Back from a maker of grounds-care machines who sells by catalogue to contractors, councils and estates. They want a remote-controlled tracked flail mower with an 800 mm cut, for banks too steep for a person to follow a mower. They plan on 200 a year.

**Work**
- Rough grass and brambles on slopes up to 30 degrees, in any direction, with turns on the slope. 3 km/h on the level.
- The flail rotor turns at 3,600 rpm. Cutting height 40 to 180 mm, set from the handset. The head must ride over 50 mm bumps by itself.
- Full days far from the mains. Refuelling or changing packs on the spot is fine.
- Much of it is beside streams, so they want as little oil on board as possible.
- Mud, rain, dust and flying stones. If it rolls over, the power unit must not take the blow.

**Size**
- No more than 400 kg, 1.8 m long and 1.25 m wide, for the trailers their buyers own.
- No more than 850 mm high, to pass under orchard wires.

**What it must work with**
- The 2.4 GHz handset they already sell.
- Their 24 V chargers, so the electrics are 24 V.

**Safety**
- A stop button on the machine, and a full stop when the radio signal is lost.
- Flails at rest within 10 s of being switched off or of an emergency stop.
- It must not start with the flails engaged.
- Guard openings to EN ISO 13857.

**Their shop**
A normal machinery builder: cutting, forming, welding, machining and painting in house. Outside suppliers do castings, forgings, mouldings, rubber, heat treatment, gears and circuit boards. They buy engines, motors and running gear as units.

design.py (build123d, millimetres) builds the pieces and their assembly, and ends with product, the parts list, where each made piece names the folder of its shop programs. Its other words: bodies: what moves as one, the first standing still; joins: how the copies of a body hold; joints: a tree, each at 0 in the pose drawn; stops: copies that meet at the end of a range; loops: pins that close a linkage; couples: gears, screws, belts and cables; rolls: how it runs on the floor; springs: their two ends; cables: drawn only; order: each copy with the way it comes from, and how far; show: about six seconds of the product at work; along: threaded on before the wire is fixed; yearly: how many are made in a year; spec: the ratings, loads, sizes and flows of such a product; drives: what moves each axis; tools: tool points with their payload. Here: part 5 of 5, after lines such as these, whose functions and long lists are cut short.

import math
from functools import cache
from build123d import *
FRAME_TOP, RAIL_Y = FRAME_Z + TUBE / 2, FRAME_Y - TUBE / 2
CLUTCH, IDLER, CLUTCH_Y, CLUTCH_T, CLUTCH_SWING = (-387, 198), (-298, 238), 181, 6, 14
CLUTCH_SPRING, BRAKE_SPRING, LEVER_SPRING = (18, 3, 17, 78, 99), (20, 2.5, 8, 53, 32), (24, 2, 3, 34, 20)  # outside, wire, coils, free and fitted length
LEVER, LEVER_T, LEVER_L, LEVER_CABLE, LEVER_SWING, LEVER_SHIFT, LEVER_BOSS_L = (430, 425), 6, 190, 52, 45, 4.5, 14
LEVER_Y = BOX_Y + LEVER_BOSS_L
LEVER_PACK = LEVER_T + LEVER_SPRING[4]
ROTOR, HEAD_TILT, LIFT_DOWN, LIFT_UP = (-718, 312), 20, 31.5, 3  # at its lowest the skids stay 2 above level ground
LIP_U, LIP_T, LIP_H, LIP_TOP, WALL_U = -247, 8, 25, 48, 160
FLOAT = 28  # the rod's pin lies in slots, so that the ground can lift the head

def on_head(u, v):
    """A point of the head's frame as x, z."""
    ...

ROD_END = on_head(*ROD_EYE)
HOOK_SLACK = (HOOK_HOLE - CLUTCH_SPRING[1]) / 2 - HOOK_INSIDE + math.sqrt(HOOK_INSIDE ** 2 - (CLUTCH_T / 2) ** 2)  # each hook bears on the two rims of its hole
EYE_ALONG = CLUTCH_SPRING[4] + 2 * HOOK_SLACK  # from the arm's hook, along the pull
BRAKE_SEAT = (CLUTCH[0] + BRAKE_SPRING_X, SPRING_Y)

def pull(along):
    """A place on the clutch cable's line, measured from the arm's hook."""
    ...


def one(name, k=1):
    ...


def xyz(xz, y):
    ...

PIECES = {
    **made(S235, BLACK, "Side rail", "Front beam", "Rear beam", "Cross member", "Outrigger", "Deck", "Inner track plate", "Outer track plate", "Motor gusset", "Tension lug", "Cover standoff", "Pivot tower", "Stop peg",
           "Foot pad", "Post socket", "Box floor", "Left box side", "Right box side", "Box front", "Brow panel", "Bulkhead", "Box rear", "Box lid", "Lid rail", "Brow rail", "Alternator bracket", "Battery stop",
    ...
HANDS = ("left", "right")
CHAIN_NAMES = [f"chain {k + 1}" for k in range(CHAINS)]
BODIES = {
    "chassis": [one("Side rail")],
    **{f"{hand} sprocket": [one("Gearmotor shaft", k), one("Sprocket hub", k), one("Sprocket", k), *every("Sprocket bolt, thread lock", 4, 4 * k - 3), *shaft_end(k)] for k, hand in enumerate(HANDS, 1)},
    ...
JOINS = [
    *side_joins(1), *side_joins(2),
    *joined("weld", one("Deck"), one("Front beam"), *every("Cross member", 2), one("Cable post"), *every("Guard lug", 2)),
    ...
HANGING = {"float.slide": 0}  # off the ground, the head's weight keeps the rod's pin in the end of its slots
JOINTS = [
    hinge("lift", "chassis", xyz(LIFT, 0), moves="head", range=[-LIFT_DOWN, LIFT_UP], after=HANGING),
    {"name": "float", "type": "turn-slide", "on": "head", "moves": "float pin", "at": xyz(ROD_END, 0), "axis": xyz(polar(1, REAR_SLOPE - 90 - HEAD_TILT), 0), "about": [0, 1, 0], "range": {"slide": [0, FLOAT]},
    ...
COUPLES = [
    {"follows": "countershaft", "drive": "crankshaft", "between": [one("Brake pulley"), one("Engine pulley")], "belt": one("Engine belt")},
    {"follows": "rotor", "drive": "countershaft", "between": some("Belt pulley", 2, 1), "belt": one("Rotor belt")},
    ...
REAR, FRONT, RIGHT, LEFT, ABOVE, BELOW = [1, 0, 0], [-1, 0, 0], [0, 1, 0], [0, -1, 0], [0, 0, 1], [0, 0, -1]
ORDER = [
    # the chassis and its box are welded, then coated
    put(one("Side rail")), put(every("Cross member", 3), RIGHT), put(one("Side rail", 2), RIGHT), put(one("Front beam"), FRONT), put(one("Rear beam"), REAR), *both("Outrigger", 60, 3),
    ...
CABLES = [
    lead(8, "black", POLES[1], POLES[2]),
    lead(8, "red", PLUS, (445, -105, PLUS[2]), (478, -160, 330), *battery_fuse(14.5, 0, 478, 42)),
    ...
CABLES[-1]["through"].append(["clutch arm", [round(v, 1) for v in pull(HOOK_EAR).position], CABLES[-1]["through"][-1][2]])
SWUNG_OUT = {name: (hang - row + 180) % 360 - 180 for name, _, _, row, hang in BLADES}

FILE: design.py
product = {
    "name": "Remote-controlled tracked flail mower",
    "yearly": 200,
    "pieces": PIECES,
    "bodies": BODIES,
    "joins": JOINS,
    "joints": JOINTS,
    "loops": [{"between": ["actuator rod", "float pin"], "at": xyz(ROD_END, 0), "axis": [0, 1, 0]}],
    "couples": COUPLES,
    "stops": [{"joint": "lift", "at": end, "between": [one("Lift arm"), one("Stop peg")]} for end in (-LIFT_DOWN, LIFT_UP)]
    + [{"joint": "float.slide", "at": end, "between": [one("Clevis pin", 2), one("Actuator lug")]} for end in (0, FLOAT)]
    + [{"joint": "clutch lever.turn", "at": end, "between": [one("Clutch lever"), one("Lever housing")]} for end in (-LEVER_SWING, 0)]
    + [{"joint": "clutch lever.slide", "at": end, "between": [one("Clutch lever"), one(stop)]} for end, stop in ((0, "Lever boss"), (LEVER_SHIFT, "Lever housing"))]
    + [{"joint": "clutch arm", "at": CLUTCH_SWING, "between": [one("Brake lining"), one("Brake pulley")]}],
    "springs": [
        {"copy": one("Clutch spring"), "from": ["clutch arm", list(pull(HOOK_SLACK).position)], "to": ["cable eye", list(pull(EYE_ALONG - HOOK_SLACK).position)]},
        {"copy": one("Brake spring"), "from": ["chassis", [*BRAKE_SEAT, FRAME_TOP]], "to": ["clutch arm", [*BRAKE_SEAT, FRAME_TOP + BRAKE_SPRING[4]]]},
        {"copy": one("Lever spring"), "from": ["clutch lever", xyz(LEVER, LEVER_Y + LEVER_T)], "to": ["chassis", xyz(LEVER, LEVER_Y + LEVER_PACK)]},
    ],
    "drives": [
        *[{"joint": f"{hand} sprocket", "by": [one("Gearmotor", k), one("Gearmotor shaft", k)], "rated": 115, "peak": 200, "speed": 600, "brake": True} for k, hand in enumerate(HANDS, 1)],
        {"joint": "lift", "by": [one("Lift actuator"), one("Lift actuator rod")], "rated": 340, "peak": 390, "speed": 4.5, "brake": True},
        {"joint": "crankshaft", "by": [one("Engine block"), one("Crankshaft")], "rated": 23, "peak": 25, "speed": 21600},
    ],
    "tools": [{"on": one("Chain bar"), "at": xyz(on_head(LIP_U + LIP_T / 2, LIP_TOP - 4), 0), "payload_kg": 0}],  # the head is the tool, and carries no load
    "rolls": {"along": FRONT, "wheels": []},
    "cables": CABLES,
    "order": ORDER,
    "show": [
        {"move": {"crankshaft": 360, **SWUNG_OUT}, "seconds": 1},
        {"move": {"crankshaft": 1440, "lift": -30, **HANGING, **{name: 30 for name in CHAIN_NAMES}}, "seconds": 1.5},
        {"move": {"crankshaft": 3600, "roll": 600, "left sprocket": 354, "right sprocket": 354}, "seconds": 2.5, "steady": True},
        {"move": {"crankshaft": 4320, "lift": 0, **HANGING, **{name: 0 for name in CHAIN_NAMES}}, "seconds": 1.5},
        {"move": {"clutch lever.slide": LEVER_SHIFT}, "seconds": 0.2},
        {"move": {"clutch lever.turn": -LEVER_SWING}, "seconds": 0.6},
        {"move": {"clutch lever.slide": 0}, "seconds": 0.2},
    ],
    "spec": {"grams": 350000, "volts": 24, "rpm": 3600, "use": "vehicle, outdoor"},
}
